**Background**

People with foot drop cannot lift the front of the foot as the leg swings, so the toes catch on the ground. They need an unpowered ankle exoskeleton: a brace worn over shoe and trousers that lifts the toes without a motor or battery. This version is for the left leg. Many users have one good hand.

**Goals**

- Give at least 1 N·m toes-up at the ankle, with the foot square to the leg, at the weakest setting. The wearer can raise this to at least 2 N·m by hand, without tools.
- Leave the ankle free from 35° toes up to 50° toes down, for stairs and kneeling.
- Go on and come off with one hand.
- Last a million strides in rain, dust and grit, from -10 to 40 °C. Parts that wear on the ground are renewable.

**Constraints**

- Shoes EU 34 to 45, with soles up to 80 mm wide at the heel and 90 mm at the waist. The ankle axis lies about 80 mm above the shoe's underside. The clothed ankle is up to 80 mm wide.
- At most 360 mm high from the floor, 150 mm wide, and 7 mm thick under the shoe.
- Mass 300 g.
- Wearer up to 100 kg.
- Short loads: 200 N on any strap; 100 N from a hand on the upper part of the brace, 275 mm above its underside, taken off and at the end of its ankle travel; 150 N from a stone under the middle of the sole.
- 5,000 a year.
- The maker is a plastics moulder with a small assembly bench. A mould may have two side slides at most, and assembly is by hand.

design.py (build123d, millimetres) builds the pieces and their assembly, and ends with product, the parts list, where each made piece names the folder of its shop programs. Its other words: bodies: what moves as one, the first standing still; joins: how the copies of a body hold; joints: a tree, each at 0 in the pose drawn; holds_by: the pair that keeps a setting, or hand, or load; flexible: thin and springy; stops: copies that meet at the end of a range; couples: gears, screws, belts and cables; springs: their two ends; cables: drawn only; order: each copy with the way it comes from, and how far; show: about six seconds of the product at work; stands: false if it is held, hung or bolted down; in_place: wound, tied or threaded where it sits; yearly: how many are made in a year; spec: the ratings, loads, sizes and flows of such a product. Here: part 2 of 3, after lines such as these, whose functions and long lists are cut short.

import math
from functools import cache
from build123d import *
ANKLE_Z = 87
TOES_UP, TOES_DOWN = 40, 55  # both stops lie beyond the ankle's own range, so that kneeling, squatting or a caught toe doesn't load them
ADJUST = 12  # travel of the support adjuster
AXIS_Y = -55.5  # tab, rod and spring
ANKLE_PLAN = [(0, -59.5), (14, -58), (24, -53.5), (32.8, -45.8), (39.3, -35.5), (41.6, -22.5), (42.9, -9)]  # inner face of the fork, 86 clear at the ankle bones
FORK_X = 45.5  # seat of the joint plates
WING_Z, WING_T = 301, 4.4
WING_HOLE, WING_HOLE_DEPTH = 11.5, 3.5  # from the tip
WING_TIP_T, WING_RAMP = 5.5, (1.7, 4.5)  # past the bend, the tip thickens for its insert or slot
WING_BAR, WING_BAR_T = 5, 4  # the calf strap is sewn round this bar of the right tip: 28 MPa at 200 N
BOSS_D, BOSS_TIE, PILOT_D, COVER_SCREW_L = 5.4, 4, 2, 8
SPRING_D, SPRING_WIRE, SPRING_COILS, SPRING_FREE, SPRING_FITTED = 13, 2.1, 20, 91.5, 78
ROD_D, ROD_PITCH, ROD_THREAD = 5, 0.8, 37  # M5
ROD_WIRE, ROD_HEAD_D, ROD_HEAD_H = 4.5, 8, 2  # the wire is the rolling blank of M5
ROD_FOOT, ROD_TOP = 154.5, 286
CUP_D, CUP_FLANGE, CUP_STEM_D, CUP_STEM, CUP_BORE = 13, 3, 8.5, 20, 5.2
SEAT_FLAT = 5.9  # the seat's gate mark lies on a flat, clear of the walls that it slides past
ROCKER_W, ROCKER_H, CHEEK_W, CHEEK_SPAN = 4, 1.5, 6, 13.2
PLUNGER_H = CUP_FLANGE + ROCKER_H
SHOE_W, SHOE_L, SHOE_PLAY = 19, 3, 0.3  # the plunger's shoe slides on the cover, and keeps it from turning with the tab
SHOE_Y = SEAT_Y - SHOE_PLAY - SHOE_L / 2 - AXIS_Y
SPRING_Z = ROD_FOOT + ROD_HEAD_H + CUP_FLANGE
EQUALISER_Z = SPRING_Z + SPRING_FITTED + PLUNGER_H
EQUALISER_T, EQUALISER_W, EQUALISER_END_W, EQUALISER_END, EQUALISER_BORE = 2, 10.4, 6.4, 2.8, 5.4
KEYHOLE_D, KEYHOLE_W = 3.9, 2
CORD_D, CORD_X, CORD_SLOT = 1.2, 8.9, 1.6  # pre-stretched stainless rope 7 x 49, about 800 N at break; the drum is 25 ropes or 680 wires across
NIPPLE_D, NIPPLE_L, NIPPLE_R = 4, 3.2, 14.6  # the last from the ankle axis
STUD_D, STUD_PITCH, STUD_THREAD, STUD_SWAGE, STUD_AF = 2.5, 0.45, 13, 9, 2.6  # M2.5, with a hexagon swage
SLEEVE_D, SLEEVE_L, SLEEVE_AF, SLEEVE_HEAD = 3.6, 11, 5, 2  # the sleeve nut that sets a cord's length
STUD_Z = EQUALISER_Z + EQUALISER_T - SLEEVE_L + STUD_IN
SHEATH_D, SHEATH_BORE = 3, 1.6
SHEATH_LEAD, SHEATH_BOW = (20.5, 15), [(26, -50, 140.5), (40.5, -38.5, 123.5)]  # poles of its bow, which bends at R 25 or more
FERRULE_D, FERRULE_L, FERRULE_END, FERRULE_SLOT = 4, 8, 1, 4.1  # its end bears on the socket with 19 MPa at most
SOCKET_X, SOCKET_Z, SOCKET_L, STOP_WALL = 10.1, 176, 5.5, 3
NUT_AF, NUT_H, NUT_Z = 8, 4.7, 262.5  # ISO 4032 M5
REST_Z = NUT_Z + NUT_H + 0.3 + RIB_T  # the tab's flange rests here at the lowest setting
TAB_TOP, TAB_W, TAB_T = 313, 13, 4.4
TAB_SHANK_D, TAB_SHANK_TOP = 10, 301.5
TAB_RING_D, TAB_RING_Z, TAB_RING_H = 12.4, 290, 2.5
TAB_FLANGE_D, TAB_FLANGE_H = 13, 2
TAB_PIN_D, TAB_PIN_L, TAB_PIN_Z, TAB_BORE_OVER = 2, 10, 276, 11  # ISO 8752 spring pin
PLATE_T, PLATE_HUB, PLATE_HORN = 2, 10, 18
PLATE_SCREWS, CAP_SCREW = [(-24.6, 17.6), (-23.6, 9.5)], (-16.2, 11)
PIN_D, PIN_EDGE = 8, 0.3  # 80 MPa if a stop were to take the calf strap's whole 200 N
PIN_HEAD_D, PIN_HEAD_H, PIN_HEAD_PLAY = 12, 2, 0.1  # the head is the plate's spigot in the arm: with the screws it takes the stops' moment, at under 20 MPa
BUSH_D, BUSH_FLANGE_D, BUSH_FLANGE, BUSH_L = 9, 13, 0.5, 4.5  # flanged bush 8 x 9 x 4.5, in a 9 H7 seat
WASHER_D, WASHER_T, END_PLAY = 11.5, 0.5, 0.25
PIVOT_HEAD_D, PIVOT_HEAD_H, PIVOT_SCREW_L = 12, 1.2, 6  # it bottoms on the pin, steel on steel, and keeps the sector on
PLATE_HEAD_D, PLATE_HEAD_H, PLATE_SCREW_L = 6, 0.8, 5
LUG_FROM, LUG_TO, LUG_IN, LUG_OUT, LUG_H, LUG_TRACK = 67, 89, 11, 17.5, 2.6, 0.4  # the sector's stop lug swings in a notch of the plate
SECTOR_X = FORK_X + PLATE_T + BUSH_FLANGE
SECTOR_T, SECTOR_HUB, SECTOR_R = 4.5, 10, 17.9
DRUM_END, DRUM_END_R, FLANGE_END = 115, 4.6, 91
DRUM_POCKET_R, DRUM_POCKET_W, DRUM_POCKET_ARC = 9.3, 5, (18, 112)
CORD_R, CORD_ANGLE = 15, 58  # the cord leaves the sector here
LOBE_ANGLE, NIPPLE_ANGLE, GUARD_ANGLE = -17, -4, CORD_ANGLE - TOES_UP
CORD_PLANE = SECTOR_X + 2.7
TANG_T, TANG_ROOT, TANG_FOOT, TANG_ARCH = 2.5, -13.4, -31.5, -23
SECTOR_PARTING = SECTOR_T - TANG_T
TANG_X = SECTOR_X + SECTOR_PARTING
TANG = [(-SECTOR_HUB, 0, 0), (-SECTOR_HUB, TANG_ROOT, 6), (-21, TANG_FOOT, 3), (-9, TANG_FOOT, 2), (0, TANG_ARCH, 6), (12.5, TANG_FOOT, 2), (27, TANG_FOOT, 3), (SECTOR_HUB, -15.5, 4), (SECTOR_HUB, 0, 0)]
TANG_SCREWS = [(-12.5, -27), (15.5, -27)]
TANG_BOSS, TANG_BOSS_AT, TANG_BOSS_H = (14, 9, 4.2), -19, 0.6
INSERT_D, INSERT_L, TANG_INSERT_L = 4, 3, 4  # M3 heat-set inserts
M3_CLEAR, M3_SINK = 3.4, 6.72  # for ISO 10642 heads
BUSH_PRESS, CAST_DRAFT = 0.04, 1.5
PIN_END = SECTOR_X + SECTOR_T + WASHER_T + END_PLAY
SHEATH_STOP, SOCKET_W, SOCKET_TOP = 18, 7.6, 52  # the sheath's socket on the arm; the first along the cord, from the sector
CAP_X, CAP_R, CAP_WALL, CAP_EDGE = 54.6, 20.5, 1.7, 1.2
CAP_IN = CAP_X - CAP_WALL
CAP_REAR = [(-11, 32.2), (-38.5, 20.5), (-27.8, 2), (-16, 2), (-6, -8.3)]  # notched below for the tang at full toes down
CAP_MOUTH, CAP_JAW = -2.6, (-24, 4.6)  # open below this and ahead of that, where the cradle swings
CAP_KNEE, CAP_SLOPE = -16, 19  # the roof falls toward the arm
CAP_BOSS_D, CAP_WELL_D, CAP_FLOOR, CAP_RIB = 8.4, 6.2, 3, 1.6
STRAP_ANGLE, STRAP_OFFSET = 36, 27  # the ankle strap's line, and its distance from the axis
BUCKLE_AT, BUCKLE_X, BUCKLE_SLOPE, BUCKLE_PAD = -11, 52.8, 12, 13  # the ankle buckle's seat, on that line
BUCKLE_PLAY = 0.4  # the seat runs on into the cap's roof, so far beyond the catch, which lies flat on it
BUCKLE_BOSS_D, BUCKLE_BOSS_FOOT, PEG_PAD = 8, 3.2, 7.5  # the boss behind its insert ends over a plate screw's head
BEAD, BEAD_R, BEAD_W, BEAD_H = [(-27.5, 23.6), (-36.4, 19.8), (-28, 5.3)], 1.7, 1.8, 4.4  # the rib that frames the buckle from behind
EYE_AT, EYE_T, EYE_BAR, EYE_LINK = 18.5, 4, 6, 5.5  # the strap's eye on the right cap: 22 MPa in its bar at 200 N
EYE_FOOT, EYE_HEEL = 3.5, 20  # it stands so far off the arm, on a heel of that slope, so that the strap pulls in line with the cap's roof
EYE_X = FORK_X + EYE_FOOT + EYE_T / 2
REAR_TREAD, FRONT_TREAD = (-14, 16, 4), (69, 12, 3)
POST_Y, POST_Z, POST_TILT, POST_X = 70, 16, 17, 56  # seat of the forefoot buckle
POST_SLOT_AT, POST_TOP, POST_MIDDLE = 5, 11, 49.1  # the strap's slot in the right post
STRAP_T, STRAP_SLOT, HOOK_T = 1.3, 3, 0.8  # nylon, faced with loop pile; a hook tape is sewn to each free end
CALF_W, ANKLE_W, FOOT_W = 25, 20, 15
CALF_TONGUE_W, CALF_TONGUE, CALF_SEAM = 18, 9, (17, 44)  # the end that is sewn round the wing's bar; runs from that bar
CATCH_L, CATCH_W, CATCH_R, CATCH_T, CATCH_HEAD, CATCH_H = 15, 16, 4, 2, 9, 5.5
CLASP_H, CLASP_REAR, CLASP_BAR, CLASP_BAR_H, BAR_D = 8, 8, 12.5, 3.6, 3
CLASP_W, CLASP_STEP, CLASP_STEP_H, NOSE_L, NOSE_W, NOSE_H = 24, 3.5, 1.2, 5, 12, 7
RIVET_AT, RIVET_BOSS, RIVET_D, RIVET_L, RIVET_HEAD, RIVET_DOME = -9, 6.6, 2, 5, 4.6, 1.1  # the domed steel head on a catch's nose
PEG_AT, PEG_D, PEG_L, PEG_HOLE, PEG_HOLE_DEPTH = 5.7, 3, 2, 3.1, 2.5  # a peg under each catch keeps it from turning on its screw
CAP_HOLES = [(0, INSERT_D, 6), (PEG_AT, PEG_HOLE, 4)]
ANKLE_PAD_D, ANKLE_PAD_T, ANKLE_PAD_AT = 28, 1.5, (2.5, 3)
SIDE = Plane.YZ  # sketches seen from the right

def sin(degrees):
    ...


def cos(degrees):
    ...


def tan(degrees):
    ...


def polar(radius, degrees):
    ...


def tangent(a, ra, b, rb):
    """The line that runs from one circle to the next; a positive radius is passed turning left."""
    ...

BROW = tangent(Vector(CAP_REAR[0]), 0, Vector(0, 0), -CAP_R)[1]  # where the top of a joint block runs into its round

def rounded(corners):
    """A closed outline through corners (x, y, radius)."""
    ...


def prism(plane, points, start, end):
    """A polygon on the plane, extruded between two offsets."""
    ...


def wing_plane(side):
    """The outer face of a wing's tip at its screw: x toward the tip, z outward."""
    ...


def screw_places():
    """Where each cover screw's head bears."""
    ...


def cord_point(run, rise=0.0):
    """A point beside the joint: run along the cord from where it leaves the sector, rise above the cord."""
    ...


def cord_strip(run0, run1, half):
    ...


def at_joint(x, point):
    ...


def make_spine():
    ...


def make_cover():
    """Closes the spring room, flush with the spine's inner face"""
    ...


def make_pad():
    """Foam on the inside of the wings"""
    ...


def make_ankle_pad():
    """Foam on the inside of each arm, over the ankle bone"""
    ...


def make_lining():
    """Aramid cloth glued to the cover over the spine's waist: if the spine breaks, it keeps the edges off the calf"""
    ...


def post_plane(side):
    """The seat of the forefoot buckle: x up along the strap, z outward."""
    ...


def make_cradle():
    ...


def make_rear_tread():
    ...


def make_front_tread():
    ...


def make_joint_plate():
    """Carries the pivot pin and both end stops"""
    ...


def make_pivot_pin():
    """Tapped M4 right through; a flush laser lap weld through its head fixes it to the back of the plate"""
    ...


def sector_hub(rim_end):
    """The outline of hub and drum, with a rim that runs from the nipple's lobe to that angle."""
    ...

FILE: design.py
@cache
def sector_skin():
    """The drum that the cord pulls, a lobe for its nipple, a flange beside it with the stop lug, and the forked tang that is screwed to the cradle"""
    with BuildPart() as sector:
        with BuildSketch():
            add(sector_hub(FLANGE_END))
            add(rounded([(-SECTOR_HUB, 0, 0), (-SECTOR_HUB, TANG_ROOT, 1), (SECTOR_HUB, TANG_ROOT, 1), (SECTOR_HUB, 0, 0)]))  # stands on top of the cradle
        extrude(amount=SECTOR_PARTING, dir=(0, 0, 1), taper=CAST_DRAFT)
        mirror(about=Plane.XY.offset(SECTOR_PARTING / 2), mode=Mode.REPLACE)  # widest at the parting
        with BuildSketch(Plane.XY.offset(SECTOR_PARTING)):
            add(sector_hub(GUARD_ANGLE))
            add(rounded(TANG))
        extrude(amount=TANG_T, dir=(0, 0, 1), taper=CAST_DRAFT)
        with BuildSketch(Plane.XY.offset(SECTOR_T)):
            with Locations((0, TANG_BOSS_AT)):
                RectangleRounded(*TANG_BOSS)
        extrude(amount=TANG_BOSS_H, taper=45)
        with BuildSketch():
            corners = [(LUG_IN, LUG_FROM), (LUG_OUT, LUG_FROM), (LUG_OUT, LUG_TO), (LUG_IN, LUG_TO)]
            add(rounded([(radius * cos(angle), radius * sin(angle), 0.5) for radius, angle in corners]))
        extrude(amount=LUG_H, dir=(0, 0, -1), taper=CAST_DRAFT)
    return sector.part


@cache
def sector_cores():
    """The bush's bore as cast, a pocket that cores the drum, the nipple's pocket with the cord's groove, and two countersunk holes."""
    with BuildPart() as cores:
        with BuildSketch():
            Circle(BUSH_D / 2 - 0.28)
        extrude(amount=SECTOR_T + 0.3, taper=-CAST_DRAFT)
        with BuildSketch(Plane.XY.offset(SECTOR_T - NIPPLE_L)):
            with Locations(polar(NIPPLE_R, NIPPLE_ANGLE)):
                Circle(NIPPLE_D / 2 + 0.08)
        extrude(amount=NIPPLE_L + 0.3, taper=-CAST_DRAFT)
        with BuildSketch(Plane.XY.offset(SECTOR_PARTING)):
            SlotArc(Edge.make_circle(CORD_R + 0.1, start_angle=NIPPLE_ANGLE + 2, end_angle=GUARD_ANGLE + 2), CORD_SLOT)
            SlotArc(Edge.make_circle(DRUM_POCKET_R, start_angle=DRUM_POCKET_ARC[0], end_angle=DRUM_POCKET_ARC[1]), DRUM_POCKET_W)
        extrude(amount=TANG_T + 0.3, taper=-CAST_DRAFT)
        for a, b in TANG_SCREWS:
            add(sunk_hole(M3_CLEAR, M3_SINK, TANG_T).moved(Location((a, b, SECTOR_T))))
    return cores.part


def sunk_hole(bore, sink, depth):
    """A countersunk hole under z = 0."""
    with BuildPart() as hole:
        with BuildSketch(Plane.XZ):
            Polygon((0, 0.3), (0, -depth), (bore / 2, -depth), (bore / 2, (bore - sink) / 2), (sink / 2 + 0.3, 0.3), align=None)
        revolve(axis=Axis.Z)
    return hole.part


def make_right_sector():
    with BuildPart() as sector:
        add(sector_skin())
        add(sector_cores(), mode=Mode.SUBTRACT)
        Hole(BUSH_D / 2, 2 * SECTOR_T)
    return sector.part


def make_left_sector():
    with BuildPart() as sector:
        add(make_right_sector())
        mirror(about=Plane.XY, mode=Mode.REPLACE)
    return sector.part


def strap_point(along, across):
    """A point beside the joint, measured along and across the ankle strap."""
    return polar(along, STRAP_ANGLE) + polar(across, STRAP_ANGLE + 90)


def cap_slope():
    """The roof of a cap behind its flat."""
    return Plane((CAP_KNEE, 0, CAP_X - FORK_X), z_dir=(-sin(CAP_SLOPE), 0, cos(CAP_SLOPE)))


def buckle_seat():
    """Where the ankle buckle sits on its cap: x along the strap, z outward."""
    way, out = polar(1, STRAP_ANGLE), Vector(0, 0, 1)
    return Plane(strap_point(BUCKLE_AT, STRAP_OFFSET) + out * (BUCKLE_X - FORK_X),
                 x_dir=way * cos(BUCKLE_SLOPE) + out * sin(BUCKLE_SLOPE), z_dir=out * cos(BUCKLE_SLOPE) - way * sin(BUCKLE_SLOPE))


def cap_outline():
    with BuildSketch() as outline:
        with BuildLine():
            brow, chin = BROW, polar(CAP_R, -24)
            Polyline(brow, *CAP_REAR, chin)
            RadiusArc(chin, brow, -CAP_R)
        make_face()
        fillet(outline.vertices().sort_by_distance(BROW)[1:], 3)
    return outline.face()


def eye_outline():
    outer, half = EYE_AT + STRAP_SLOT / 2 + EYE_BAR, (ANKLE_W + 1) / 2 + EYE_LINK
    corners = [(13, STRAP_OFFSET - half, 0), (outer, STRAP_OFFSET - half, 5), (outer, STRAP_OFFSET + half, 5), (EYE_AT - 5.5, STRAP_OFFSET + half, 5), (8.5, 29, 0)]
    return rounded([(*tuple(strap_point(s, n))[:2], r) for s, n, r in corners])


def eye_stand():
    """All that lies under the strap's eye; its heel fills the part next to the cap's wall."""
    with BuildPart() as stand:
        with BuildSketch(Plane.XY.offset(EYE_FOOT)):
            add(eye_outline())
        extrude(amount=EYE_FOOT, dir=(0, 0, -1), taper=-3)
    return stand.part


def eye_heel():
    """The face that slopes from the foot of the cap's wall out to the eye."""
    along = (BROW - Vector(CAP_REAR[0])).normalized()
    return Plane(BROW, z_dir=Vector(-along.Y, along.X) * cos(EYE_HEEL) - Vector(0, 0, sin(EYE_HEEL)))


@cache
def cap_skin(buckle):
    with BuildPart() as skin:
        with BuildSketch():
            add(cap_outline())
        extrude(amount=CAP_X - FORK_X, taper=3)
        split(bisect_by=cap_slope(), keep=Keep.BOTTOM)
        for shared, radius in ((2, 8), (1, CAP_EDGE)):  # the crease, then the rim
            roof = [e for f in skin.faces() if f.normal_at().Z > 0.5 for e in f.edges()]
            fillet([e for e in dict.fromkeys(roof) if roof.count(e) == shared], radius)
        if buckle:
            for along, diameter, foot in ((0, BUCKLE_PAD, 2), (PEG_AT, PEG_PAD, 4)):
                centre = buckle_seat().from_local_coords((along, 0, 0))
                pad = Solid.make_cone(diameter / 2 + 0.5, diameter / 2 - 0.5, 10, Plane((centre.X, centre.Y, foot)))
                add(pad.split(buckle_seat(), keep=Keep.BOTTOM))
            with BuildSketch(buckle_seat()):
                RectangleRounded(CATCH_L + 2 * BUCKLE_PLAY, CATCH_W + 2 * BUCKLE_PLAY, CATCH_R + BUCKLE_PLAY)
            extrude(amount=CATCH_T, dir=(0, 0, 1), mode=Mode.SUBTRACT)
            with BuildSketch(Plane.XY.offset(0.5)):
                with BuildLine():
                    FilletPolyline(*BEAD, radius=BEAD_R)
                    offset(amount=BEAD_W / 2)
                make_face()
            extrude(amount=BEAD_H - 0.5, dir=(0, 0, 1), taper=3)
        else:  # eye for the ankle strap
            add(eye_stand().solid().split(eye_heel(), keep=Keep.BOTTOM))
            with BuildSketch(Plane.XY.offset(EYE_FOOT)):
                add(eye_outline())
                with Locations(strap_point(EYE_AT, STRAP_OFFSET)):
                    RectangleRounded(STRAP_SLOT, ANKLE_W + 1, 1.4, rotation=STRAP_ANGLE, mode=Mode.SUBTRACT)
            extrude(amount=EYE_T, taper=1)
    return skin.part


@cache
def cap_room(buckle):
    """The hollow of a cap, whose roof keeps the ferrule in its socket, with a notch for the sheath, less the bosses for its screw and the buckle's insert"""
    with BuildPart() as room:
        with BuildSketch(Plane.XY.offset(-1)):
            add(cap_outline())
            offset(amount=-CAP_WALL - 0.1, kind=Kind.INTERSECTION)
            Polygon(CAP_JAW, (CAP_JAW[0], -25), (35, -25), (35, CAP_MOUTH), (0, CAP_MOUTH), (0, CAP_JAW[1]), align=None)
        extrude(amount=CAP_IN - FORK_X + 1, taper=1.5)
        split(bisect_by=cap_slope().offset(-CAP_WALL + 0.1), keep=Keep.BOTTOM)
        mouth = SHEATH_STOP + FERRULE_L + 0.3
        with BuildSketch(Plane.XY.offset(12)):
            add(rounded([(*corner, 2) for corner in cord_strip(mouth, mouth + 12, FERRULE_D / 2 + 0.25)]))
        extrude(amount=13, dir=(0, 0, -1), taper=-0.6)
        with BuildSketch(Plane.XY.offset(PLATE_T)):
            with Locations(CAP_SCREW):
                Circle(CAP_BOSS_D / 2)
            below = -SOCKET_W / 2 - CAP_RIB / 2 - 0.3  # ribs from the boss: they stiffen the roof, and bear on the socket when the strap pulls
            for a, b in ((cord_point(SHEATH_STOP + 0.5, below), cord_point(mouth + 4, below)), (Vector(CAP_SCREW), cord_point(SHEATH_STOP + 2.5, below - 0.2))):
                SlotArc(Edge.make_line(a, b), CAP_RIB)
        extrude(amount=10, taper=-1, mode=Mode.SUBTRACT)
        if buckle:
            with BuildSketch(Plane.XY.offset(BUCKLE_BOSS_FOOT)):
                with Locations(tuple(buckle_seat().offset(-INSERT_L / 2).origin)[:2]):
                    Circle(BUCKLE_BOSS_D / 2)
            extrude(amount=10, taper=-1, mode=Mode.SUBTRACT)
    return room.part


def cap_holes():
    """The hole that pilots the cap on the pivot screw's head, and the well of the cap screw"""
    bore, well, seat, pilot = M3_CLEAR / 2, CAP_WELL_D / 2, PLATE_T + CAP_FLOOR, PIVOT_HEAD_D / 2 + 0.1
    return [turned((0, CAP_IN - FORK_X), (pilot, CAP_IN - FORK_X), (pilot + 0.04, CAP_X - FORK_X + 0.3), (0, CAP_X - FORK_X + 0.3)),
            turned((0, PLATE_T), (bore, PLATE_T), (bore + 0.03, seat), (well, seat), (well + 0.12, seat + 7), (0, seat + 7)).moved(Location((*CAP_SCREW, 0)))]


@cache
def cap_body(buckle):
    with BuildPart() as cap:
        add(cap_skin(buckle))
        add(cap_room(buckle), mode=Mode.SUBTRACT)
        add(cap_holes(), mode=Mode.SUBTRACT)
    return cap.part


def make_right_cap():
    return cap_body(False)


def make_left_cap():
    with BuildPart() as cap:
        add(cap_body(True))
        for along, diameter, depth in CAP_HOLES:
            with Locations(buckle_seat().location * Location((along, 0, 0))):
                Hole(diameter / 2, depth)
        mirror(about=Plane.XY, mode=Mode.REPLACE)
    return cap.part


# ================================================================ adjuster and spring, each along its own z
def tab_body():
    """Thumb key of the adjuster; z = 0 is the underside of its flange."""
    with BuildPart() as tab:
        with BuildSketch(Plane.XZ):
            flange, shank, ring = TAB_FLANGE_D / 2, TAB_SHANK_D / 2, TAB_RING_D / 2
            z0, z1, top = TAB_RING_Z - REST_Z, TAB_RING_Z + TAB_RING_H - REST_Z, TAB_SHANK_TOP - REST_Z
            add(rounded([(0, 0, 0), (flange, 0, 0), (flange, TAB_FLANGE_H - 0.08, 0), (shank, TAB_FLANGE_H, 0), (shank, z0, 0), (ring, z0 + 0.3, 0.6), (ring, z1 - 0.3, 0.6),
                         (shank, z1, 0), (shank - 0.3, top, 0.8), (0, top + 0.4, 0)]))
        revolve(axis=Axis.Z)
        with BuildSketch(Plane.XZ):
            add(rounded([(-TAB_W / 2, z1 - 1, 0.5), (TAB_W / 2, z1 - 1, 0.5), (TAB_W / 2, TAB_TOP - REST_Z, 2), (-TAB_W / 2, TAB_TOP - REST_Z, 2)]))
        extrude(amount=TAB_T / 2, both=True, taper=6)
    return tab.part


def tab_bore():
    depth = ROD_TOP - REST_Z + TAB_BORE_OVER
    return Solid.make_cone(ROD_D / 2 + 0.03 + (depth + 1) * tan(0.5), ROD_D / 2 - 0.03, depth + 1, Plane.XY.offset(-1))


def make_tab():
    with BuildPart() as tab:
        add(tab_body())
        add(tab_bore(), mode=Mode.SUBTRACT)
        with Locations((0, 0, TAB_PIN_Z - REST_Z)):
            Cylinder(TAB_PIN_D / 2, TAB_FLANGE_D, rotation=(90, 0, 0), mode=Mode.SUBTRACT)
    return tab.part


def make_rod():
    """Headed like a spoke; the M5 that is rolled on its upper end rises above the wire"""
    length = ROD_TOP - ROD_FOOT
    with BuildPart() as rod:
        Cylinder(ROD_HEAD_D / 2, ROD_HEAD_H, align=(Align.CENTER, Align.CENTER, Align.MIN))
        Cylinder(ROD_WIRE / 2, length, align=(Align.CENTER, Align.CENTER, Align.MIN))
        with Locations((0, 0, length)):
            Cylinder(ROD_D / 2, ROD_THREAD, align=(Align.CENTER, Align.CENTER, Align.MAX))
        with Locations((0, 0, TAB_PIN_Z - ROD_FOOT)):
            Cylinder(TAB_PIN_D / 2, ROD_HEAD_D, rotation=(90, 0, 0), mode=Mode.SUBTRACT)
    return rod.part


def cup_section(foot):
    """Half section of a spring cup, from the height of its foot: the flange that the spring presses, and the stem that guides it."""
    face, top = foot + CUP_FLANGE, foot + CUP_FLANGE + CUP_STEM
    return [(0, foot), (CUP_D / 2 - 0.05, foot), (CUP_D / 2, face), (CUP_STEM_D / 2, face), (CUP_STEM_D / 2 - 0.2, top - 0.5), (CUP_STEM_D / 2 - 0.4, top), (0, top)]


def cup_bore():
    length = PLUNGER_H + CUP_STEM + 4
    return Solid.make_cone(CUP_BORE / 2 - 0.03, CUP_BORE / 2 - 0.03 + length * tan(0.55), length, Plane.XY.offset(-3))


def make_spring_seat():
    """Rests on the head of the rod"""
    with BuildPart() as seat:
        add(turned(*cup_section(0)))
        split(bisect_by=SIDE.offset(SEAT_FLAT), keep=Keep.BOTTOM)
        add(cup_bore(), mode=Mode.SUBTRACT)
    return seat.part


def make_plunger():
    """Stands upside down on the spring; the equaliser rocks on its ridge, between two cheeks"""
    with BuildPart() as plunger:
        add(turned(*cup_section(ROCKER_H)))
        with BuildSketch(Plane.XY.offset(PLUNGER_H)):
            Rectangle(CHEEK_W, CHEEK_SPAN)
        extrude(amount=PLUNGER_H + EQUALISER_T, dir=(0, 0, -1), taper=0.8)
        with BuildSketch(Plane.XY.offset(PLUNGER_H)):
            with Locations((0, -SHOE_Y)):
                RectangleRounded(SHOE_W, SHOE_L, 1)
        extrude(amount=CUP_FLANGE, dir=(0, 0, -1), taper=0.8)
        for side in (1, -1):
            gap = [(0, -3), (0, 0), (ROCKER_W / 2 - 0.4, 0), (ROCKER_W / 2 + 0.4, ROCKER_H), (CHEEK_W, ROCKER_H), (CHEEK_W, -3)]
            add(prism(Plane.XZ, [(side * x, z) for x, z in gap], -EQUALISER_W / 2 - 0.1, EQUALISER_W / 2 + 0.1), mode=Mode.SUBTRACT)
        add(cup_bore(), mode=Mode.SUBTRACT)
    return plunger.part


def make_spring():
    with BuildPart() as spring:
        with BuildSketch():
            Circle(SPRING_D / 2)
            Circle(SPRING_D / 2 - SPRING_WIRE, mode=Mode.SUBTRACT)
        extrude(amount=SPRING_FITTED)
    return spring.part


def make_equaliser():
    """Shares the spring's force between the cords, whose adjusters hang in its keyholes"""
    end = CORD_X + EQUALISER_END
    quarter = [(end, EQUALISER_END_W / 2 - 0.4, 1.2), (CHEEK_W / 2 + 1, EQUALISER_W / 2, 3)]
    top = quarter + [(-x, y, r) for x, y, r in quarter[::-1]]
    with BuildPart() as bar:
        with BuildSketch():
            add(rounded(top + [(x, -y, r) for x, y, r in top[::-1]]))
            Circle(EQUALISER_BORE / 2, mode=Mode.SUBTRACT)
            with Locations((CORD_X, 0), (-CORD_X, 0)):
                Circle(KEYHOLE_D / 2, mode=Mode.SUBTRACT)
            with Locations((end, 0), (-end, 0)):
                Rectangle(2 * EQUALISER_END, KEYHOLE_W, mode=Mode.SUBTRACT)
        extrude(amount=EQUALISER_T)
    return bar.part


# ================================================================ straps: each runs round a list of (x, y, radius); + turns left
def strap_runs(way):
    """The straight runs of a strap's middle line."""
    return [tangent(Vector(a[:2]), a[2], Vector(b[:2]), b[2]) for a, b in zip(way, way[1:])]


def strap(way, width, thickness=STRAP_T):
    with BuildPart() as band:
        with BuildSketch(Plane.XY.offset(-width / 2)):
            with BuildLine():
                ends = []
                for side in (thickness / 2, -thickness / 2):
                    runs = [(a + shift, b + shift) for a, b in strap_runs(way) for shift in [Vector(a.Y - b.Y, b.X - a.X).normalized() * side]]
                    for k, (a, b) in enumerate(runs):
                        Line(a, b)
                        if k + 1 < len(runs):
                            TangentArc(b, runs[k + 1][0], tangent=b - a)
                    ends.append((runs[0][0], runs[-1][1]))
                for a, b in zip(*ends):
                    Line(a, b)
            make_face()
        extrude(amount=width, dir=(0, 0, 1))
    return band.part


def back(turn, apart):
    """The same turn for a layer that comes back so far outside it (inside, if negative)."""
    x, y, r = turn
    return (x, y, -r - apart * math.copysign(1, r))


def seen(plane, point):
    p = plane.to_local_coords(point)
    return (p.X, p.Y)


def clasp_bar(seat):
    return seat.from_local_coords((CLASP_BAR, 0, CLASP_BAR_H))


SEWN, CLOSED = STRAP_T + 0.1, STRAP_T + HOOK_T  # from one layer to the next, at a seam and at a hook tape
BAR_TURN = (BAR_D + STRAP_T) / 2
CALF_PLANE = Plane.XY.offset(WING_Z)
ANKLE_PLANE = Plane(at_joint(0, strap_point(0, STRAP_OFFSET)), x_dir=(1, 0, 0), z_dir=(0, -sin(STRAP_ANGLE), cos(STRAP_ANGLE)))
FOOT_PLANE = Plane((0, POST_Y, POST_Z), x_dir=(1, 0, 0), z_dir=(0, -cos(POST_TILT), sin(POST_TILT)))


def left_of_joint(plane):
    """A plane of the right cap, carried over to the left one."""
    turn = lambda v: Vector(-v.Z, v.X, v.Y)
    return Plane(turn(plane.origin) + Vector(-FORK_X, 0, ANKLE_Z), x_dir=turn(plane.x_dir), z_dir=turn(plane.z_dir))


BUCKLE_SEATS = [wing_plane(-1), left_of_joint(buckle_seat()), post_plane(-1)]  # calf, ankle, forefoot


def beyond(turn, heading, run):
    """A strap's end: so far past the place where it leaves that turn on that heading (before it, if negative)."""
    end = Vector(turn[:2]) + polar(turn[2], heading - 90) + polar(run, heading)
    return (end.X, end.Y, 0)


def hook_way(turns, first, last):
    """A hook tape under the layer that comes back over these turns, from one heading to the other."""
    turns = [back(turn, CLOSED / 2) for turn in turns]
    return [beyond(turns[0], first, -1.5), *turns, beyond(turns[-1], last, 1.5)]


CALF_SHIN = [(21, 22, 42), (-8, 11, 44)]
ANKLE_SHIN = [(-16, 58, -43), (-8, 62, -45)]
INSTEP = (2, 24, -39)
# 18, 15 and 8 cm2 of hook; round its bar, a strap's free end keeps under a third of the pull
CALF_HOOK = hook_way(CALF_SHIN[::-1], 25, -25)
ANKLE_HOOK = hook_way(ANKLE_SHIN[1:], 125, 213)
FOOT_HOOK = hook_way([INSTEP], 122, 196)


def calf_way():
    """Sewn round the bar of the right wing; round the shin, through the clasp, and back on itself."""
    centre = wing_plane(1).from_local_coords((WING_HOLE - WING_BAR / 2, 0, WING_BAR_T / 2 - WING_TIP_T))
    wing = (centre.X, centre.Y, -(math.hypot(WING_BAR, WING_BAR_T) + STRAP_T) / 2)
    start, end = strap_runs([wing, CALF_SHIN[0]])[0]
    along = (end - start).normalized()
    beside_run = lambda run, out: tuple(start + along * run + Vector(along.Y, -along.X) * out)[:2]
    pinch = 10
    bar = (*seen(CALF_PLANE, clasp_bar(BUCKLE_SEATS[0])), -BAR_TURN)
    closing = [back(turn, CLOSED) for turn in CALF_SHIN[::-1]]
    return [(*beside_run(CALF_SEAM[1], SEWN), 0), (*beside_run(CALF_SEAM[0], SEWN + pinch), pinch), wing, *CALF_SHIN, bar, *closing, beyond(closing[-1], -25, 2)]


def ankle_way():
    """Sewn round the left clasp; over the shin, through the right cap's eye, and back on itself."""
    bar = (*seen(ANKLE_PLANE, clasp_bar(BUCKLE_SEATS[1])), BAR_TURN)
    eye = (EYE_X, EYE_AT + (STRAP_SLOT + EYE_BAR) / 2, (math.hypot(EYE_BAR, EYE_T) + STRAP_T) / 2)
    waist, closing = (-85, 26, 30), back(ANKLE_SHIN[1], CLOSED)
    seam = back(waist, -SEWN)
    return [beyond(seam, 279, -1.6), seam, bar, waist, *ANKLE_SHIN, eye, closing, beyond(closing, 215, 3)]


def foot_way():
    """Sewn round the left clasp; over the instep, through the right post, and back on itself, with a loose tail."""
    bar = (*seen(FOOT_PLANE, clasp_bar(BUCKLE_SEATS[2])), BAR_TURN)
    post = (POST_MIDDLE, (POST_SLOT_AT + STRAP_SLOT / 2 + POST_TOP) / 2, 4.1)
    waist, droop = (-56.5, 27, 12.5), (-35, 12.5, 26.5)
    seam = back(waist, -SEWN)
    return [beyond(seam, 238, -5), seam, bar, waist, INSTEP, post, back(INSTEP, CLOSED), (-44, 51, -11), droop, beyond(droop, 250, 2)]


def make_calf_strap():
    way = calf_way()
    start, end = strap_runs(way)[2]
    step = (*tuple(start + (end - start).normalized() * CALF_TONGUE)[:2], 0)
    with BuildPart() as band:
        add(strap([*way[:3], step], CALF_TONGUE_W))
        add(strap([step, *way[3:]], CALF_W))
    return band.part


def make_ankle_strap():
    return strap(ankle_way(), ANKLE_W)


def make_forefoot_strap():
    return strap(foot_way(), FOOT_W)


def make_calf_hook():
    return strap(CALF_HOOK, CALF_W, HOOK_T)


def make_ankle_hook():
    return strap(ANKLE_HOOK, ANKLE_W, HOOK_T)


def make_forefoot_hook():
    return strap(FOOT_HOOK, FOOT_W, HOOK_T)


# ================================================================ bought parts
def make_buckle_catch():
    """Fixed half of a magnetic buckle: plate with its peg, magnet head and finger nose; x toward the strap."""
    with BuildPart() as catch:
        with BuildSketch():
            with Locations((-CATCH_L / 2 - 0.5, 0)):
                SlotOverall(NOSE_W, NOSE_L, rotation=90)
        extrude(amount=NOSE_H)
        fillet(catch.edges().group_by(Axis.Z)[-1], 2.2)
        with Locations((RIVET_AT, 0, 0)):
            Cylinder(RIVET_BOSS / 2, NOSE_H + 0.2, align=(Align.CENTER, Align.CENTER, Align.MIN))
        add(prism(Plane.XZ, [(NOSE_L / 2 - CATCH_L / 2 - 0.55, 0), (0, 0), (0, 2 * NOSE_H), (NOSE_L / 2 - CATCH_L / 2 - 0.55, 2 * NOSE_H)], -NOSE_W, NOSE_W), mode=Mode.SUBTRACT)
        with BuildSketch():
            RectangleRounded(CATCH_L, CATCH_W, CATCH_R)
        extrude(amount=CATCH_T)
        Cylinder(CATCH_HEAD / 2, CATCH_H, align=(Align.CENTER, Align.CENTER, Align.MIN))
        with Locations((0, 0, CATCH_H)):
            CounterBoreHole(M3_CLEAR / 2, 3.1, CATCH_H - CATCH_T)
        with Locations((RIVET_AT, 0, NOSE_H + 0.2)):
            Hole(RIVET_D / 2, RIVET_L)
        with Locations((PEG_AT, 0, 0)):
            Cylinder(PEG_D / 2, PEG_L, align=(Align.CENTER, Align.CENTER, Align.MAX))
        chamfer(catch.edges().sort_by(Axis.Z)[0], 0.3)
    return catch.part


def make_catch_rivet():
    """Comes set in the catch."""
    with BuildPart() as rivet:
        with BuildSketch(Plane.XZ):
            with BuildLine():
                Polyline((0, RIVET_DOME), (0, -RIVET_L), (RIVET_D / 2, -RIVET_L), (RIVET_D / 2, 0), (RIVET_HEAD / 2, 0))
                TangentArc((0, RIVET_DOME), (RIVET_HEAD / 2, 0), tangent=(1, 0))
            make_face()
        revolve(axis=Axis.Z)
    return rivet.part


def clasp(width):
    """Loose half of a magnetic buckle, with the bar for a strap of that width."""
    wide, body = width + 4, min(width + 4, CLASP_W)
    with BuildPart() as part:
        with BuildSketch(Plane.XY.offset(CATCH_T)):
            half = [(-CLASP_REAR, body / 2 - 1.5, 3), (CLASP_BAR - 7, wide / 2, 6), (CLASP_BAR + 2, wide / 2, 1.5)]
            add(rounded(half + [(x, -y, r) for x, y, r in half[::-1]]))
        extrude(amount=CLASP_H - CATCH_T)
        fillet(part.edges().group_by(Axis.Z)[-1], 1.2)
        add(prism(Plane.XZ, [(2, CLASP_H + 0.5), (CLASP_BAR + 3, CLASP_BAR_H + 1.8), (CLASP_BAR + 3, CLASP_H + 1), (2, CLASP_H + 1)], -20, 20), mode=Mode.SUBTRACT)
        for side in (1, -1):  # a step along each side
            y0, y1 = side * (body / 2 - CLASP_STEP), side * wide
            add(prism(Plane.XY, [(-CLASP_REAR - 1, y0), (CLASP_BAR, y0), (CLASP_BAR, y1), (-CLASP_REAR - 1, y1)], CLASP_H - CLASP_STEP_H - 0.1, CLASP_H + 1), mode=Mode.SUBTRACT)
        with Locations((CLASP_BAR, 0, 0)):
            Box(BAR_D + 2 * (STRAP_T + 1), width + 0.8, 3 * CLASP_H, mode=Mode.SUBTRACT)
        with Locations((CLASP_BAR, 0, CLASP_BAR_H)):
            Cylinder(BAR_D / 2, width + 2, rotation=(90, 0, 0))
        Cylinder(CATCH_HEAD / 2 + 0.1, CATCH_H + 0.2, align=(Align.CENTER, Align.CENTER, Align.MIN), mode=Mode.SUBTRACT)
        with Locations((-CATCH_L / 2 - 0.5, 0, 0)):
            Box(NOSE_L + 0.4, NOSE_W + 1.5, 3 * CLASP_H, mode=Mode.SUBTRACT)
    return part.part


def make_calf_clasp():
    return clasp(CALF_W)


def make_ankle_clasp():
    return clasp(ANKLE_W)


def make_forefoot_clasp():
    return clasp(FOOT_W)


def ferrule_planes():
    """Where the two ferrules of the right sheath bear: z runs into the sheath."""
    low = Vector(at_joint(CORD_PLANE, cord_point(SHEATH_STOP)))
    return [Plane((SOCKET_X, AXIS_Y, SOCKET_Z), z_dir=(0, 0, -1)), Plane(low, z_dir=Vector(at_joint(CORD_PLANE, cord_point(SHEATH_STOP + 1))) - low)]

@cache
def sheath_line():
    """Straight in each ferrule, and an even bow between them."""
    top, low = ([plane.offset(run).origin for run in (FERRULE_END, FERRULE_L, FERRULE_L + lead)] for plane, lead in zip(ferrule_planes(), SHEATH_LEAD))
    return Wire([Edge.make_line(*top[:2]), Edge.make_bezier(*top[1:], *SHEATH_BOW, *low[:0:-1]), Edge.make_line(low[1], low[0])])


def make_right_sheath():
    with BuildPart() as sheath:
        with BuildSketch(ferrule_planes()[0].offset(FERRULE_END)):
            Circle(SHEATH_D / 2)
            Circle(SHEATH_BORE / 2, mode=Mode.SUBTRACT)
        sweep(path=sheath_line())
    return sheath.part


def make_left_sheath():
    with BuildPart() as sheath:
        add(make_right_sheath())
        mirror(about=Plane.YZ, mode=Mode.REPLACE)
    return sheath.part


def turned(*profile):
    """A bought round part from its half section (radius, z)."""
    with BuildPart() as part:
        with BuildSketch(Plane.XZ):
            Polygon(*profile, align=None)
        revolve(axis=Axis.Z)
    return part.part


def ring(bore, outside, z0, z1):
    return turned((bore / 2, z0), (outside / 2, z0), (outside / 2, z1), (bore / 2, z1))


def screw(d, length, head, socket):
    """head: the half section from the shank outward and up; socket: across flats and depth."""
    tip = 0.1 * d
    with BuildPart() as part:
        add(turned((0, -length), (d / 2 - tip, -length), (d / 2, tip - length), *head, (0, head[-1][1])))
        with BuildSketch(Plane.XY.offset(head[-1][1])):
            RegularPolygon(socket[0] / 2, 6, major_radius=False)
        extrude(amount=-socket[1], mode=Mode.SUBTRACT)
    return part.part


def make_button_screw(length=5):
    return screw(3, length, [(1.5, 0), (2.85, 0), (2.85, 0.25), (2.6, 0.66), (2.1, 1.2), (1.3, 1.65)], (2, 1))  # ISO 7380 M3


def make_cap_screw():
    return make_button_screw(8)


def make_tang_screw():
    return screw(3, 6, [(1.5, -1.86), (3.36, 0)], (2, 1.1))  # ISO 10642 M3x6


def wafer_screw(d, length, head_d, head_h):
    return screw(d, length, [(d / 2, 0), (head_d / 2, 0), (head_d / 2, head_h - 0.3), (head_d / 2 - 0.3, head_h)], (d / 2, head_h + 0.8))


def make_pivot_screw():
    return wafer_screw(4, PIVOT_SCREW_L, PIVOT_HEAD_D, PIVOT_HEAD_H)


def make_plate_screw():
    return wafer_screw(3, PLATE_SCREW_L, PLATE_HEAD_D, PLATE_HEAD_H)


def make_cover_screw():
    with BuildPart() as part:
        add(turned((0, -COVER_SCREW_L), (0.25, -COVER_SCREW_L), (1.25, 2 - COVER_SCREW_L), (1.25, 0), (2.4, 0), (2.4, 1.2), (1.65, 2.07), (0, 2.07)))
        with BuildSketch(Plane.XY.offset(2.07)):
            Rectangle(2.6, 0.6)
            Rectangle(0.6, 2.6)
        extrude(amount=-1.2, mode=Mode.SUBTRACT)
    return part.part


def make_insert(length=INSERT_L):
    return ring(3, INSERT_D, -length, 0)


def make_sector_insert():
    return make_insert(TANG_INSERT_L)


def make_ferrule():
    r, bore, seat = FERRULE_D / 2, SHEATH_BORE / 2, SHEATH_D / 2
    return turned((bore + 0.15, 0), (r, 0), (r, FERRULE_L), (seat, FERRULE_L), (seat, FERRULE_END), (bore, FERRULE_END), (bore, 0.3))


def make_thrust_washer():
    return ring(PIN_D + 0.2, WASHER_D, 0, WASHER_T)


def make_bush():
    bore, seat = (PIN_D + 0.05) / 2, (BUSH_D + BUSH_PRESS) / 2
    return turned((bore, 0), (BUSH_FLANGE_D / 2, 0), (BUSH_FLANGE_D / 2, BUSH_FLANGE), (seat, BUSH_FLANGE), (seat, BUSH_L - 0.4), (seat - 0.2, BUSH_L), (bore, BUSH_L))


def make_tab_pin():
    r = TAB_PIN_D / 2
    return turned((r - 0.4, 0), (r - 0.2, 0), (r, 0.4), (r, TAB_PIN_L - 0.4), (r - 0.2, TAB_PIN_L), (r - 0.4, TAB_PIN_L))


def make_nipple():
    return turned((0, 0), (NIPPLE_D / 2, 0), (NIPPLE_D / 2, NIPPLE_L), (0, NIPPLE_L))


def make_cord_stud():
    """Swaged cold on the upper end of a cord; z = 0 is the end of its thread."""
    with BuildPart() as stud:
        Cylinder(STUD_D / 2, STUD_THREAD, align=(Align.CENTER, Align.CENTER, Align.MAX))
        chamfer(stud.edges().sort_by(Axis.Z)[-1], 0.3)
        with BuildSketch(Plane.XY.offset(-STUD_THREAD)):
            RegularPolygon(STUD_AF / 2, 6, major_radius=False, rotation=30)
            Circle(CORD_D / 2, mode=Mode.SUBTRACT)
        extrude(amount=-STUD_SWAGE)
    return stud.part


def make_cord_adjuster():
    """Hangs by its head in the equaliser, and draws the cord's stud up like a spoke's nipple."""
    with BuildPart() as sleeve:
        with BuildSketch():
            RegularPolygon(SLEEVE_AF / 2, 6, major_radius=False, rotation=30)
        extrude(amount=SLEEVE_HEAD)
        Cylinder(SLEEVE_D / 2, SLEEVE_L, align=(Align.CENTER, Align.CENTER, Align.MAX))
        chamfer(sleeve.edges().sort_by(Axis.Z)[0], 0.3)
        Hole(STUD_D / 2)
    return sleeve.part


def make_nut():
    with BuildPart() as nut:
        with BuildSketch():
            RegularPolygon(NUT_AF / 2, 6, major_radius=False, rotation=30)
            Circle(ROD_D / 2, mode=Mode.SUBTRACT)
        extrude(amount=NUT_H)
    return nut.part


# ================================================================ places
def on_joint(side, x, point=(0, 0)):
    """On the right (1) or left (-1) joint at that distance from the middle, z outward."""
    a, b = tuple(point)[:2]
    return Plane((side * x, a, ANKLE_Z + b), x_dir=(0, side, 0), z_dir=(side, 0, 0)).location


def beside(x):
    """For the flat and the handed pieces of a joint: z to the right."""
    return Plane((x, 0, ANKLE_Z), x_dir=(0, 1, 0), z_dir=(1, 0, 0)).location


def on_rod(z, x=0):
    return Location((x, AXIS_Y, z))


def inside_arm(side):
    """On the inner face of an arm, z toward the ankle."""
    (x, y), (a, b) = ANKLE_PLAN[-1], ANKLE_PAD_AT
    return Plane((side * (x + (a - y) * tan(1)), a, ANKLE_Z + b), z_dir=(-side * cos(1), sin(1), 0)).location


def either(plane, side):
    """A plane of the right side, on that side."""
    turn = lambda v: (side * v.X, v.Y, v.Z)
    return Plane(turn(plane.origin), z_dir=turn(plane.z_dir)).location


SIDES = (1, -1)
NIPPLE_AT = polar(NIPPLE_R, NIPPLE_ANGLE)

if __name__ == "__main__":
    plate, pin, bush, thrust = make_joint_plate(), make_pivot_pin(), make_bush(), make_thrust_washer()
    insert, button, tang_screw, pivot_screw, cover_screw = make_insert(), make_button_screw(), make_tang_screw(), make_pivot_screw(), make_cover_screw()
    cap_screw, plate_screw, catch, rivet = make_cap_screw(), make_plate_screw(), make_buckle_catch(), make_catch_rivet()
    cord_adjuster, stud, nipple = make_cord_adjuster(), make_cord_stud(), make_nipple()
    sector_insert, ferrule, ankle_pad = make_sector_insert(), make_ferrule(), make_ankle_pad()
    assembly = Compound(children=[
        Location() * make_cradle(),  # Cradle-1
        Location() * make_spine(),  # Spine-1
        Location() * make_cover(),  # Spine cover-1
        Location() * make_pad(),  # Calf pad-1
        Location() * make_lining(),  # Waist lining-1
        *[inside_arm(s) * ankle_pad for s in SIDES],  # Ankle pad
        Location((0, REAR_TREAD[0], 0)) * make_rear_tread(),  # Rear tread-1
        Location((0, FRONT_TREAD[0], 0)) * make_front_tread(),  # Front tread-1
        *[Plane(p, z_dir=(0, 1, 0)).location * cover_screw for p in screw_places()],  # Cover screw
        *[beside(x) * plate for x in (FORK_X, -FORK_X - PLATE_T)],  # Joint plate
        *[on_joint(s, FORK_X) * pin for s in SIDES],  # Pivot pin
        *[on_joint(s, FORK_X + PLATE_T) * bush for s in SIDES],  # Bush
        beside(SECTOR_X) * make_right_sector(),  # Right sector-1
        beside(-SECTOR_X) * make_left_sector(),  # Left sector-1
        *[on_joint(s, SECTOR_X + SECTOR_T) * thrust for s in SIDES],  # Thrust washer
        beside(FORK_X) * make_right_cap(),  # Right joint cap-1
        beside(-FORK_X) * make_left_cap(),  # Left joint cap-1
        *[on_joint(s, PIN_END) * pivot_screw for s in SIDES],  # Pivot screw
        *[on_joint(s, FORK_X + PLATE_T, p) * plate_screw for s in SIDES for p in PLATE_SCREWS],  # Plate screw
        *[on_joint(s, FORK_X + PLATE_T + CAP_FLOOR, CAP_SCREW) * cap_screw for s in SIDES],  # Cap screw
        *[on_joint(s, SECTOR_X + SECTOR_T, p) * tang_screw for s in SIDES for p in TANG_SCREWS],  # Sector screw
        *[on_joint(s, TANG_X, p) * sector_insert for s in SIDES for p in TANG_SCREWS],  # Sector insert
        *[on_joint(s, FORK_X, p) * insert for s in SIDES for p in (*PLATE_SCREWS, CAP_SCREW)],  # Insert
        *[seat.location * insert for seat in BUCKLE_SEATS],  # Insert
        *[seat.offset(CATCH_T).location * button for seat in BUCKLE_SEATS],  # Button screw
        on_rod(ROD_FOOT) * make_rod(),  # Adjuster rod-1
        on_rod(ROD_FOOT + ROD_HEAD_H) * make_spring_seat(),  # Spring seat-1
        on_rod(SPRING_Z) * make_spring(),  # Spring-1
        on_rod(EQUALISER_Z) * Rotation(180, 0, 0) * make_plunger(),  # Plunger-1
        on_rod(EQUALISER_Z) * make_equaliser(),  # Equaliser-1
        on_rod(NUT_Z) * make_nut(),  # Adjuster nut-1
        on_rod(REST_Z) * make_tab(),  # Tab-1
        on_rod(TAB_PIN_Z) * Rotation(90, 0, 0) * Location((0, 0, -TAB_PIN_L / 2)) * make_tab_pin(),  # Tab pin-1
        *[on_rod(EQUALISER_Z + EQUALISER_T, s * CORD_X) * cord_adjuster for s in SIDES],  # Cord adjuster
        *[on_rod(STUD_Z, s * CORD_X) * stud for s in SIDES],  # Cord stud
        *[on_joint(s, SECTOR_X + SECTOR_T - NIPPLE_L, NIPPLE_AT) * nipple for s in SIDES],  # Cord nipple
        Location() * make_right_sheath(),  # Right cord sheath-1
        Location() * make_left_sheath(),  # Left cord sheath-1
        *[either(plane, s) * ferrule for s in SIDES for plane in ferrule_planes()],  # Sheath ferrule
        *[seat.location * catch for seat in BUCKLE_SEATS],  # Buckle catch
        *[seat.location * Location((RIVET_AT, 0, NOSE_H + 0.2)) * rivet for seat in BUCKLE_SEATS],  # Catch rivet
        BUCKLE_SEATS[0].location * make_calf_clasp(),  # Calf clasp-1
        BUCKLE_SEATS[1].location * make_ankle_clasp(),  # Ankle clasp-1
        BUCKLE_SEATS[2].location * make_forefoot_clasp(),  # Forefoot clasp-1
        CALF_PLANE.location * make_calf_strap(),  # Calf strap-1
        ANKLE_PLANE.location * make_ankle_strap(),  # Ankle strap-1
        FOOT_PLANE.location * make_forefoot_strap(),  # Forefoot strap-1
        CALF_PLANE.location * make_calf_hook(),  # Calf hook tape-1
        ANKLE_PLANE.location * make_ankle_hook(),  # Ankle hook tape-1
        FOOT_PLANE.location * make_forefoot_hook(),  # Forefoot hook tape-1
    ])


# ================================================================ product
def copies(name, *numbers):
    return [f"{name}-{n}" for n in numbers]


def made(folder, material, finish, **more):
    return {"folder": folder, "material": material, "finish": finish, **more}


def cord(side):
    """From its stud under the equaliser through the sheath and round the sector to its nipple."""
    turn = lambda p: [side * p[0], p[1], p[2]]
    line = sheath_line()
    through = [["plunger", turn((CORD_X, AXIS_Y, STUD_Z - STUD_THREAD - 1)), [0, 0, -1]]]
    through += [["shank", turn(tuple(line @ (k / 12))), turn(tuple(line % (k / 12)))] for k in range(13)]
    for body, angle in (("shank", CORD_ANGLE), ("foot", GUARD_ANGLE - 1), ("foot", NIPPLE_ANGLE + 7)):
        through.append([body, turn(at_joint(CORD_PLANE, polar(CORD_R + 0.1, angle))), [0, sin(angle), -cos(angle)]])
    return {"d": CORD_D, "finish": "stainless steel", "through": through}


BLACK = "#262626 plastic"
# 7.6 N/mm: at neutral 103 to 195 N, or 1.5 to 2.9 N m toes up, of which the cords' friction leaves 1.3 to 2.5; a foot with its shoe needs about 1.
# At the top setting a stride of 30 degrees works the peened wire between 680 and 910 MPa, a Goodman sum of 0.78; at the toes-down stop it is 5 mm from solid.
SPRING_RATE = 81500 * SPRING_WIRE ** 4 / (8 * (SPRING_D - SPRING_WIRE) ** 3 * SPRING_COILS)
CORD_PER_DEGREE = math.radians(1) * CORD_R
TURNS = 360 * ADJUST / ROD_PITCH
SPRING_PEAK = SPRING_RATE * (SPRING_FREE - SPRING_FITTED + ADJUST + TOES_DOWN * CORD_PER_DEGREE)  # N, at the highest setting with the toes down
STRAP_RATING = 200  # N; in wear each strap's pull closes round the leg
HAND = 100  # N on the top of the spine, with the brace taken off and its hinge at a stop
STONE = 150  # N on the middle of the front band, where it bridges the shoe's waist
CATCH = "buckle catch with magnet, riveted steel keeper and locating peg, screw-on"
FRONT, UP, DOWN, RIGHT, LEFT = [0, 1, 0], [0, 0, 1], [0, 0, -1], [1, 0, 0], [-1, 0, 0]
CLASPS = ["Calf clasp-1", "Ankle clasp-1", "Forefoot clasp-1"]
TREADS = ["Rear tread-1", "Front tread-1"]
OUTWARD = [list(seat.z_dir) for seat in BUCKLE_SEATS]
STRAPS = ["Calf", "Ankle", "Forefoot"]


def wafer(d, pitch, length, head_d, head_h, grams):
    return {"bought": f"wafer-head screw M{d} x {length}, head {head_d} x {head_h}, with thread-lock patch", "material": "stainless steel 304", "finish": "blackened steel", "grams": grams,
            "threads": [{"male": True, "d": d, "pitch": pitch, "from": [0, 0, 0], "to": [0, 0, -length]}]}


def put(names, way, travel=25):
    return {"put": names if isinstance(names, list) else [names], "from": way, "travel": travel}


product = {
    "name": "Unpowered ankle exoskeleton",
    "yearly": 5000,
    "pieces": {
        "Cradle": made("cradle", "PA6-GF30", BLACK),
        "Spine": made("spine", "PA6-GF30", BLACK),
        "Spine cover": made("spine_cover", "PA6-GF30", BLACK),
        "Right joint cap": made("right_cap", "PA6-GF30", BLACK),
        "Left joint cap": made("left_cap", "PA6-GF30", BLACK),
        "Tab": made("tab", "PA6-GF30", BLACK),
        "Spring seat": made("spring_seat", "acetal (POM)", "white plastic"),
        "Plunger": made("plunger", "acetal (POM)", "white plastic"),
        "Right sector": made("right_sector", "aluminium A380", "#262626 paint"),
        "Left sector": made("left_sector", "aluminium A380", "#262626 paint"),
        "Joint plate": made("joint_plate", "stainless steel 304", "stainless steel"),
        "Equaliser": made("equaliser", "stainless spring steel 301", "stainless steel"),
        "Pivot pin": made("pivot_pin", "stainless steel 304", "stainless steel", threads=[{"male": False, "d": 4, "pitch": 0.7, "from": [0, 0, PIN_END - FORK_X], "to": [0, 0, -PIN_HEAD_H]}]),
        "Adjuster rod": made("adjuster_rod", "stainless steel 304", "stainless steel", threads=[{"male": True, "d": ROD_D, "pitch": ROD_PITCH, "from": [0, 0, ROD_TOP - ROD_FOOT - ROD_THREAD], "to": [0, 0, ROD_TOP - ROD_FOOT]}]),
        "Spring": made("spring", "spring steel", "zinc steel"),
        "Calf pad": made("calf_pad", "foam", "#303030 foam"),
        "Ankle pad": made("ankle_pad", "foam", "#303030 foam"),
        "Waist lining": made("waist_lining", "fabric", "#1c1c1c fabric"),
        "Rear tread": made("rear_tread", "rubber NBR", "black rubber"),
        "Front tread": made("front_tread", "rubber NBR", "black rubber"),
        **{f"{name} hook tape": made(f"{name.lower()}_hook", "fabric", "#1c1c1c fabric") for name in STRAPS},
        "Calf strap": made("calf_strap", "fabric", "#1c1c1c fabric"),
        "Ankle strap": made("ankle_strap", "fabric", "#1c1c1c fabric"),
        "Forefoot strap": made("forefoot_strap", "fabric", "#1c1c1c fabric"),
        "Buckle catch": {"bought": CATCH, "material": "PA6-GF30", "finish": BLACK, "grams": 1.8},
        "Catch rivet": {"bought": CATCH, "material": "stainless steel 304", "finish": "stainless steel", "grams": 0.2},
        "Calf clasp": {"bought": "buckle clasp with magnet, for 25 mm webbing", "material": "PA6-GF30", "finish": BLACK, "grams": 4},
        "Ankle clasp": {"bought": "buckle clasp with magnet, for 20 mm webbing", "material": "PA6-GF30", "finish": BLACK, "grams": 3.5},
        "Forefoot clasp": {"bought": "buckle clasp with magnet, for 15 mm webbing", "material": "PA6-GF30", "finish": BLACK, "grams": 3},
        "Right cord sheath": {"bought": "Bowden housing 3 x 1.6, PTFE-lined, cut to length", "material": "PA6", "finish": BLACK, "grams": 1.5, "flexible": True},
        "Left cord sheath": {"bought": "Bowden housing 3 x 1.6, PTFE-lined, cut to length", "material": "PA6", "finish": BLACK, "grams": 1.5, "flexible": True},
        "Sheath ferrule": {"bought": "crimp ferrule 4 x 8 for 3 mm Bowden housing", "material": "brass C260", "finish": "nickel", "grams": 0.4},
        "Cord nipple": {"bought": "barrel nipple 4 x 3.2, swaged cold on 1.2 mm stainless wire rope 7 x 49", "material": "stainless steel 304", "finish": "stainless steel", "grams": 0.35},
        "Cord stud": {"bought": "threaded terminal M2.5 x 13, swaged cold on 1.2 mm stainless wire rope 7 x 49", "material": "stainless steel 304", "finish": "stainless steel", "grams": 0.8,
                      "threads": [{"male": True, "d": STUD_D, "pitch": STUD_PITCH, "from": [0, 0, 0], "to": [0, 0, -STUD_THREAD]}]},
        "Cord adjuster": {"bought": "hexagon-head sleeve nut M2.5, 3.6 x 11, with thread-lock patch", "material": "brass C360", "finish": "nickel", "grams": 0.8,
                          "threads": [{"male": False, "d": STUD_D, "pitch": STUD_PITCH, "from": [0, 0, SLEEVE_HEAD], "to": [0, 0, -SLEEVE_L]}]},
        "Bush": {"bought": "polymer flanged plain bearing 8 x 9 x 4.5", "material": "acetal (POM)", "finish": "#d8c890 plastic", "grams": 0.1},
        "Thrust washer": {"bought": "polymer thrust washer 8.2 x 11.5 x 0.5", "material": "acetal (POM)", "finish": "#d8c890 plastic", "grams": 0.05},
        "Tab pin": {"bought": "slotted spring pin ISO 8752 2 x 10", "material": "stainless spring steel 301", "finish": "stainless steel", "grams": 0.15},
        "Adjuster nut": {"bought": "ISO4032 M5", "finish": "brass"},
        "Insert": {"bought": "INSERT M3x3"},
        "Sector insert": {"bought": "INSERT M3x4"},
        "Button screw": {"bought": "ISO7380 M3x5", "finish": "blackened steel"},
        "Cap screw": {"bought": "ISO7380 M3x8", "finish": "blackened steel"},
        "Sector screw": {"bought": "ISO10642 M3x6", "finish": "blackened steel"},
        "Pivot screw": wafer(4, 0.7, PIVOT_SCREW_L, PIVOT_HEAD_D, PIVOT_HEAD_H, 1.5),
        "Plate screw": wafer(3, 0.5, PLATE_SCREW_L, PLATE_HEAD_D, PLATE_HEAD_H, 0.4),
        "Cover screw": {"bought": "TAPPING 2.5x8", "finish": "blackened steel"},
    },
    # The thrust washers float, the seat slips on the rod's head, the equaliser rocks on the plunger, and the spring rides between seat and plunger
    "bodies": {
        "foot": ["Cradle-1", *TREADS, "Right sector-1", "Left sector-1", *copies("Bush", 1, 2), *copies("Thrust washer", 1, 2), *copies("Sector screw", 1, 2, 3, 4),
                 *copies("Sector insert", 1, 2, 3, 4), "Insert-9", *copies("Cord nipple", 1, 2), "Button screw-3", "Buckle catch-3", "Catch rivet-3", "Forefoot clasp-1", "Forefoot strap-1", "Forefoot hook tape-1"],
        "shank": ["Spine-1", "Spine cover-1", "Calf pad-1", "Waist lining-1", *copies("Ankle pad", 1, 2), *copies("Cover screw", 1, 2, 3, 4, 5, 6), *copies("Joint plate", 1, 2), *copies("Pivot pin", 1, 2),
                  *copies("Plate screw", 1, 2, 3, 4), *copies("Cap screw", 1, 2), "Right joint cap-1", "Left joint cap-1", *copies("Pivot screw", 1, 2), *copies("Insert", *range(1, 9)),
                  *copies("Button screw", 1, 2), "Adjuster nut-1", "Right cord sheath-1", "Left cord sheath-1", *copies("Sheath ferrule", 1, 2, 3, 4), *copies("Buckle catch", 1, 2), *CLASPS[:2],
                  *copies("Catch rivet", 1, 2), "Calf strap-1", "Ankle strap-1", "Calf hook tape-1", "Ankle hook tape-1", "Spring-1"],
        "adjuster": ["Adjuster rod-1", "Spring seat-1", "Tab-1", "Tab pin-1"],
        "plunger": ["Plunger-1", "Equaliser-1", *copies("Cord adjuster", 1, 2), *copies("Cord stud", 1, 2)],
    },
    "joins": [
        # The inserts are pressed in hot, and hold by their knurl in the melted plastic
        *[[f"Insert-{n}", host, "press"] for n, host in enumerate(7 * ["Spine-1"] + ["Left joint cap-1", "Cradle-1"], 1)],
        *[[name, "Cradle-1", "press"] for name in copies("Sector insert", 1, 2, 3, 4)],
        *[[f"Pivot pin-{n}", f"Joint plate-{n}", "weld"] for n in (1, 2)],
        ["Bush-1", "Right sector-1", "press"], ["Bush-2", "Left sector-1", "press"], ["Tab pin-1", "Adjuster rod-1", "press"],
        *[[f"Sheath ferrule-{n}", f"{side} cord sheath-1", "crimp"] for n, side in enumerate(["Right", "Right", "Left", "Left"], 1)],
        ["Calf pad-1", "Spine cover-1", "glue"], ["Waist lining-1", "Spine cover-1", "glue"], *[[f"Ankle pad-{n}", "Spine-1", "glue"] for n in (1, 2)], *[[name, "Cradle-1", "glue"] for name in TREADS],
        # The magnet only draws a buckle shut; its hook carries the strap's pull
        *[[name, f"Buckle catch-{n}", "magnet"] for n, name in enumerate(CLASPS, 1)],
        # Each strap is sewn to itself round a bar; the hook tape on its free end closes on its loop face
        ["Calf strap-1", "Spine-1", "sew"], ["Ankle strap-1", "Ankle clasp-1", "sew"], ["Forefoot strap-1", "Forefoot clasp-1", "sew"],
        *[[f"{name} hook tape-1", f"{name} strap-1", "sew"] for name in STRAPS],
    ],
    "joints": [
        # Positive: the shank leans back, which is toes down.
        # The load is the wearer's leg; taken off, the brace goes to its toes-up stop
        {"name": "ankle", "type": "hinge", "on": "foot", "moves": "shank", "at": [0, 0, ANKLE_Z], "axis": RIGHT, "range": [-TOES_UP, TOES_DOWN], "holds_by": "load"},
        {"name": "support", "type": "screw", "on": "shank", "moves": "adjuster", "at": [0, AXIS_Y, NUT_Z], "axis": UP, "pitch": ROD_PITCH, "range": [0, TURNS]},
        {"name": "plunger", "type": "slide", "on": "shank", "moves": "plunger", "at": [0, AXIS_Y, EQUALISER_Z], "axis": UP, "range": [-TOES_DOWN * CORD_PER_DEGREE, TOES_UP * CORD_PER_DEGREE]},
    ],
    "stops": [
        {"joint": "ankle", "at": -TOES_UP, "between": ["Joint plate-1", "Right sector-1"]},
        {"joint": "ankle", "at": TOES_DOWN, "between": ["Joint plate-1", "Right sector-1"]},
        {"joint": "support", "at": 0, "between": ["Tab-1", "Spine-1"]},
        {"joint": "support", "at": TURNS, "between": ["Tab-1", "Spine-1"]},
    ],
    # The cords only pull; the spring keeps them taut over the whole range.
    "couples": [{"follows": "plunger", "drive": "ankle", "ratio": -CORD_PER_DEGREE, "cable": True}],
    "springs": [{"copy": "Spring-1", "from": ["adjuster", [0, AXIS_Y, SPRING_Z]], "to": ["plunger", [0, AXIS_Y, SPRING_Z + SPRING_FITTED]]}],
    # Nothing is electric: the only cables are the two steel cords. Opening the buckles frees the wearer.
    "cables": [cord(1), cord(-1)],
    # Every machine screw goes in with thread locker, which is no step of its own
    "order": [
        {"group": "right plate", "steps": [{"put": ["Joint plate-1"]}, put("Pivot pin-1", LEFT)]},
        {"group": "left plate", "steps": [{"put": ["Joint plate-2"]}, put("Pivot pin-2", RIGHT)]},
        {"group": "right sector", "steps": [{"put": ["Right sector-1"]}, put("Bush-1", LEFT)]},
        {"group": "left sector", "steps": [{"put": ["Left sector-1"]}, put("Bush-2", RIGHT)]},
        {"group": "cradle", "steps": [{"put": ["Cradle-1"]}, put(copies("Sector insert", 1, 2), RIGHT), put([*copies("Sector insert", 3, 4), "Insert-9"], LEFT), put(TREADS, DOWN)]},
        {"group": "left cap", "steps": [{"put": ["Left joint cap-1"]}, put("Insert-8", OUTWARD[1])]},
        {"group": "cartridge", "steps": [{"put": ["Adjuster rod-1"]}, *(put(name, UP, 150) for name in ("Spring seat-1", "Spring-1", "Plunger-1", "Equaliser-1")),
                                         put(copies("Cord adjuster", 1, 2), UP), put("Adjuster nut-1", UP, 150), put("Tab-1", UP, 150), put("Tab pin-1", FRONT), put(copies("Cord stud", 1, 2), DOWN)]},
        {"put": ["Spine-1"]},
        put(copies("Insert", 1, 2, 3), RIGHT), put(copies("Insert", 4, 5, 6), LEFT), put("Insert-7", OUTWARD[0]),
        put("@right plate", RIGHT), put(copies("Plate screw", 1, 2), RIGHT), put("@left plate", LEFT), put(copies("Plate screw", 3, 4), LEFT),
        put("@cradle", DOWN, 60),
        put("@right sector", RIGHT), put(copies("Sector screw", 1, 2), RIGHT), put("Thrust washer-1", RIGHT), put("Pivot screw-1", RIGHT),
        put("@left sector", LEFT), put(copies("Sector screw", 3, 4), LEFT), put("Thrust washer-2", LEFT), put("Pivot screw-2", LEFT),
        # Each cord comes made up with its sheath, ferrules, stud and nipple, proof-loaded to 400 N; its pieces are listed one by one
        # The cords go in slack, with their adjusters let out and the spring free. With the toes at their upper stop, the adjusters then draw the spring down 3 mm and level the equaliser.
        put("@cartridge", FRONT, 40),
        put(copies("Sheath ferrule", 1, 3), FRONT), put("Cord nipple-1", RIGHT), put("Cord nipple-2", LEFT), put("Sheath ferrule-2", RIGHT), put("Sheath ferrule-4", LEFT),
        {"put": ["Right cord sheath-1", "Left cord sheath-1"], "in_place": "threaded"},
        put("Spine cover-1", FRONT, 40), put(copies("Cover screw", 1, 2, 3, 4, 5, 6), FRONT),
        put("Right joint cap-1", RIGHT), put("Cap screw-1", RIGHT), put("@left cap", LEFT), put("Cap screw-2", LEFT),
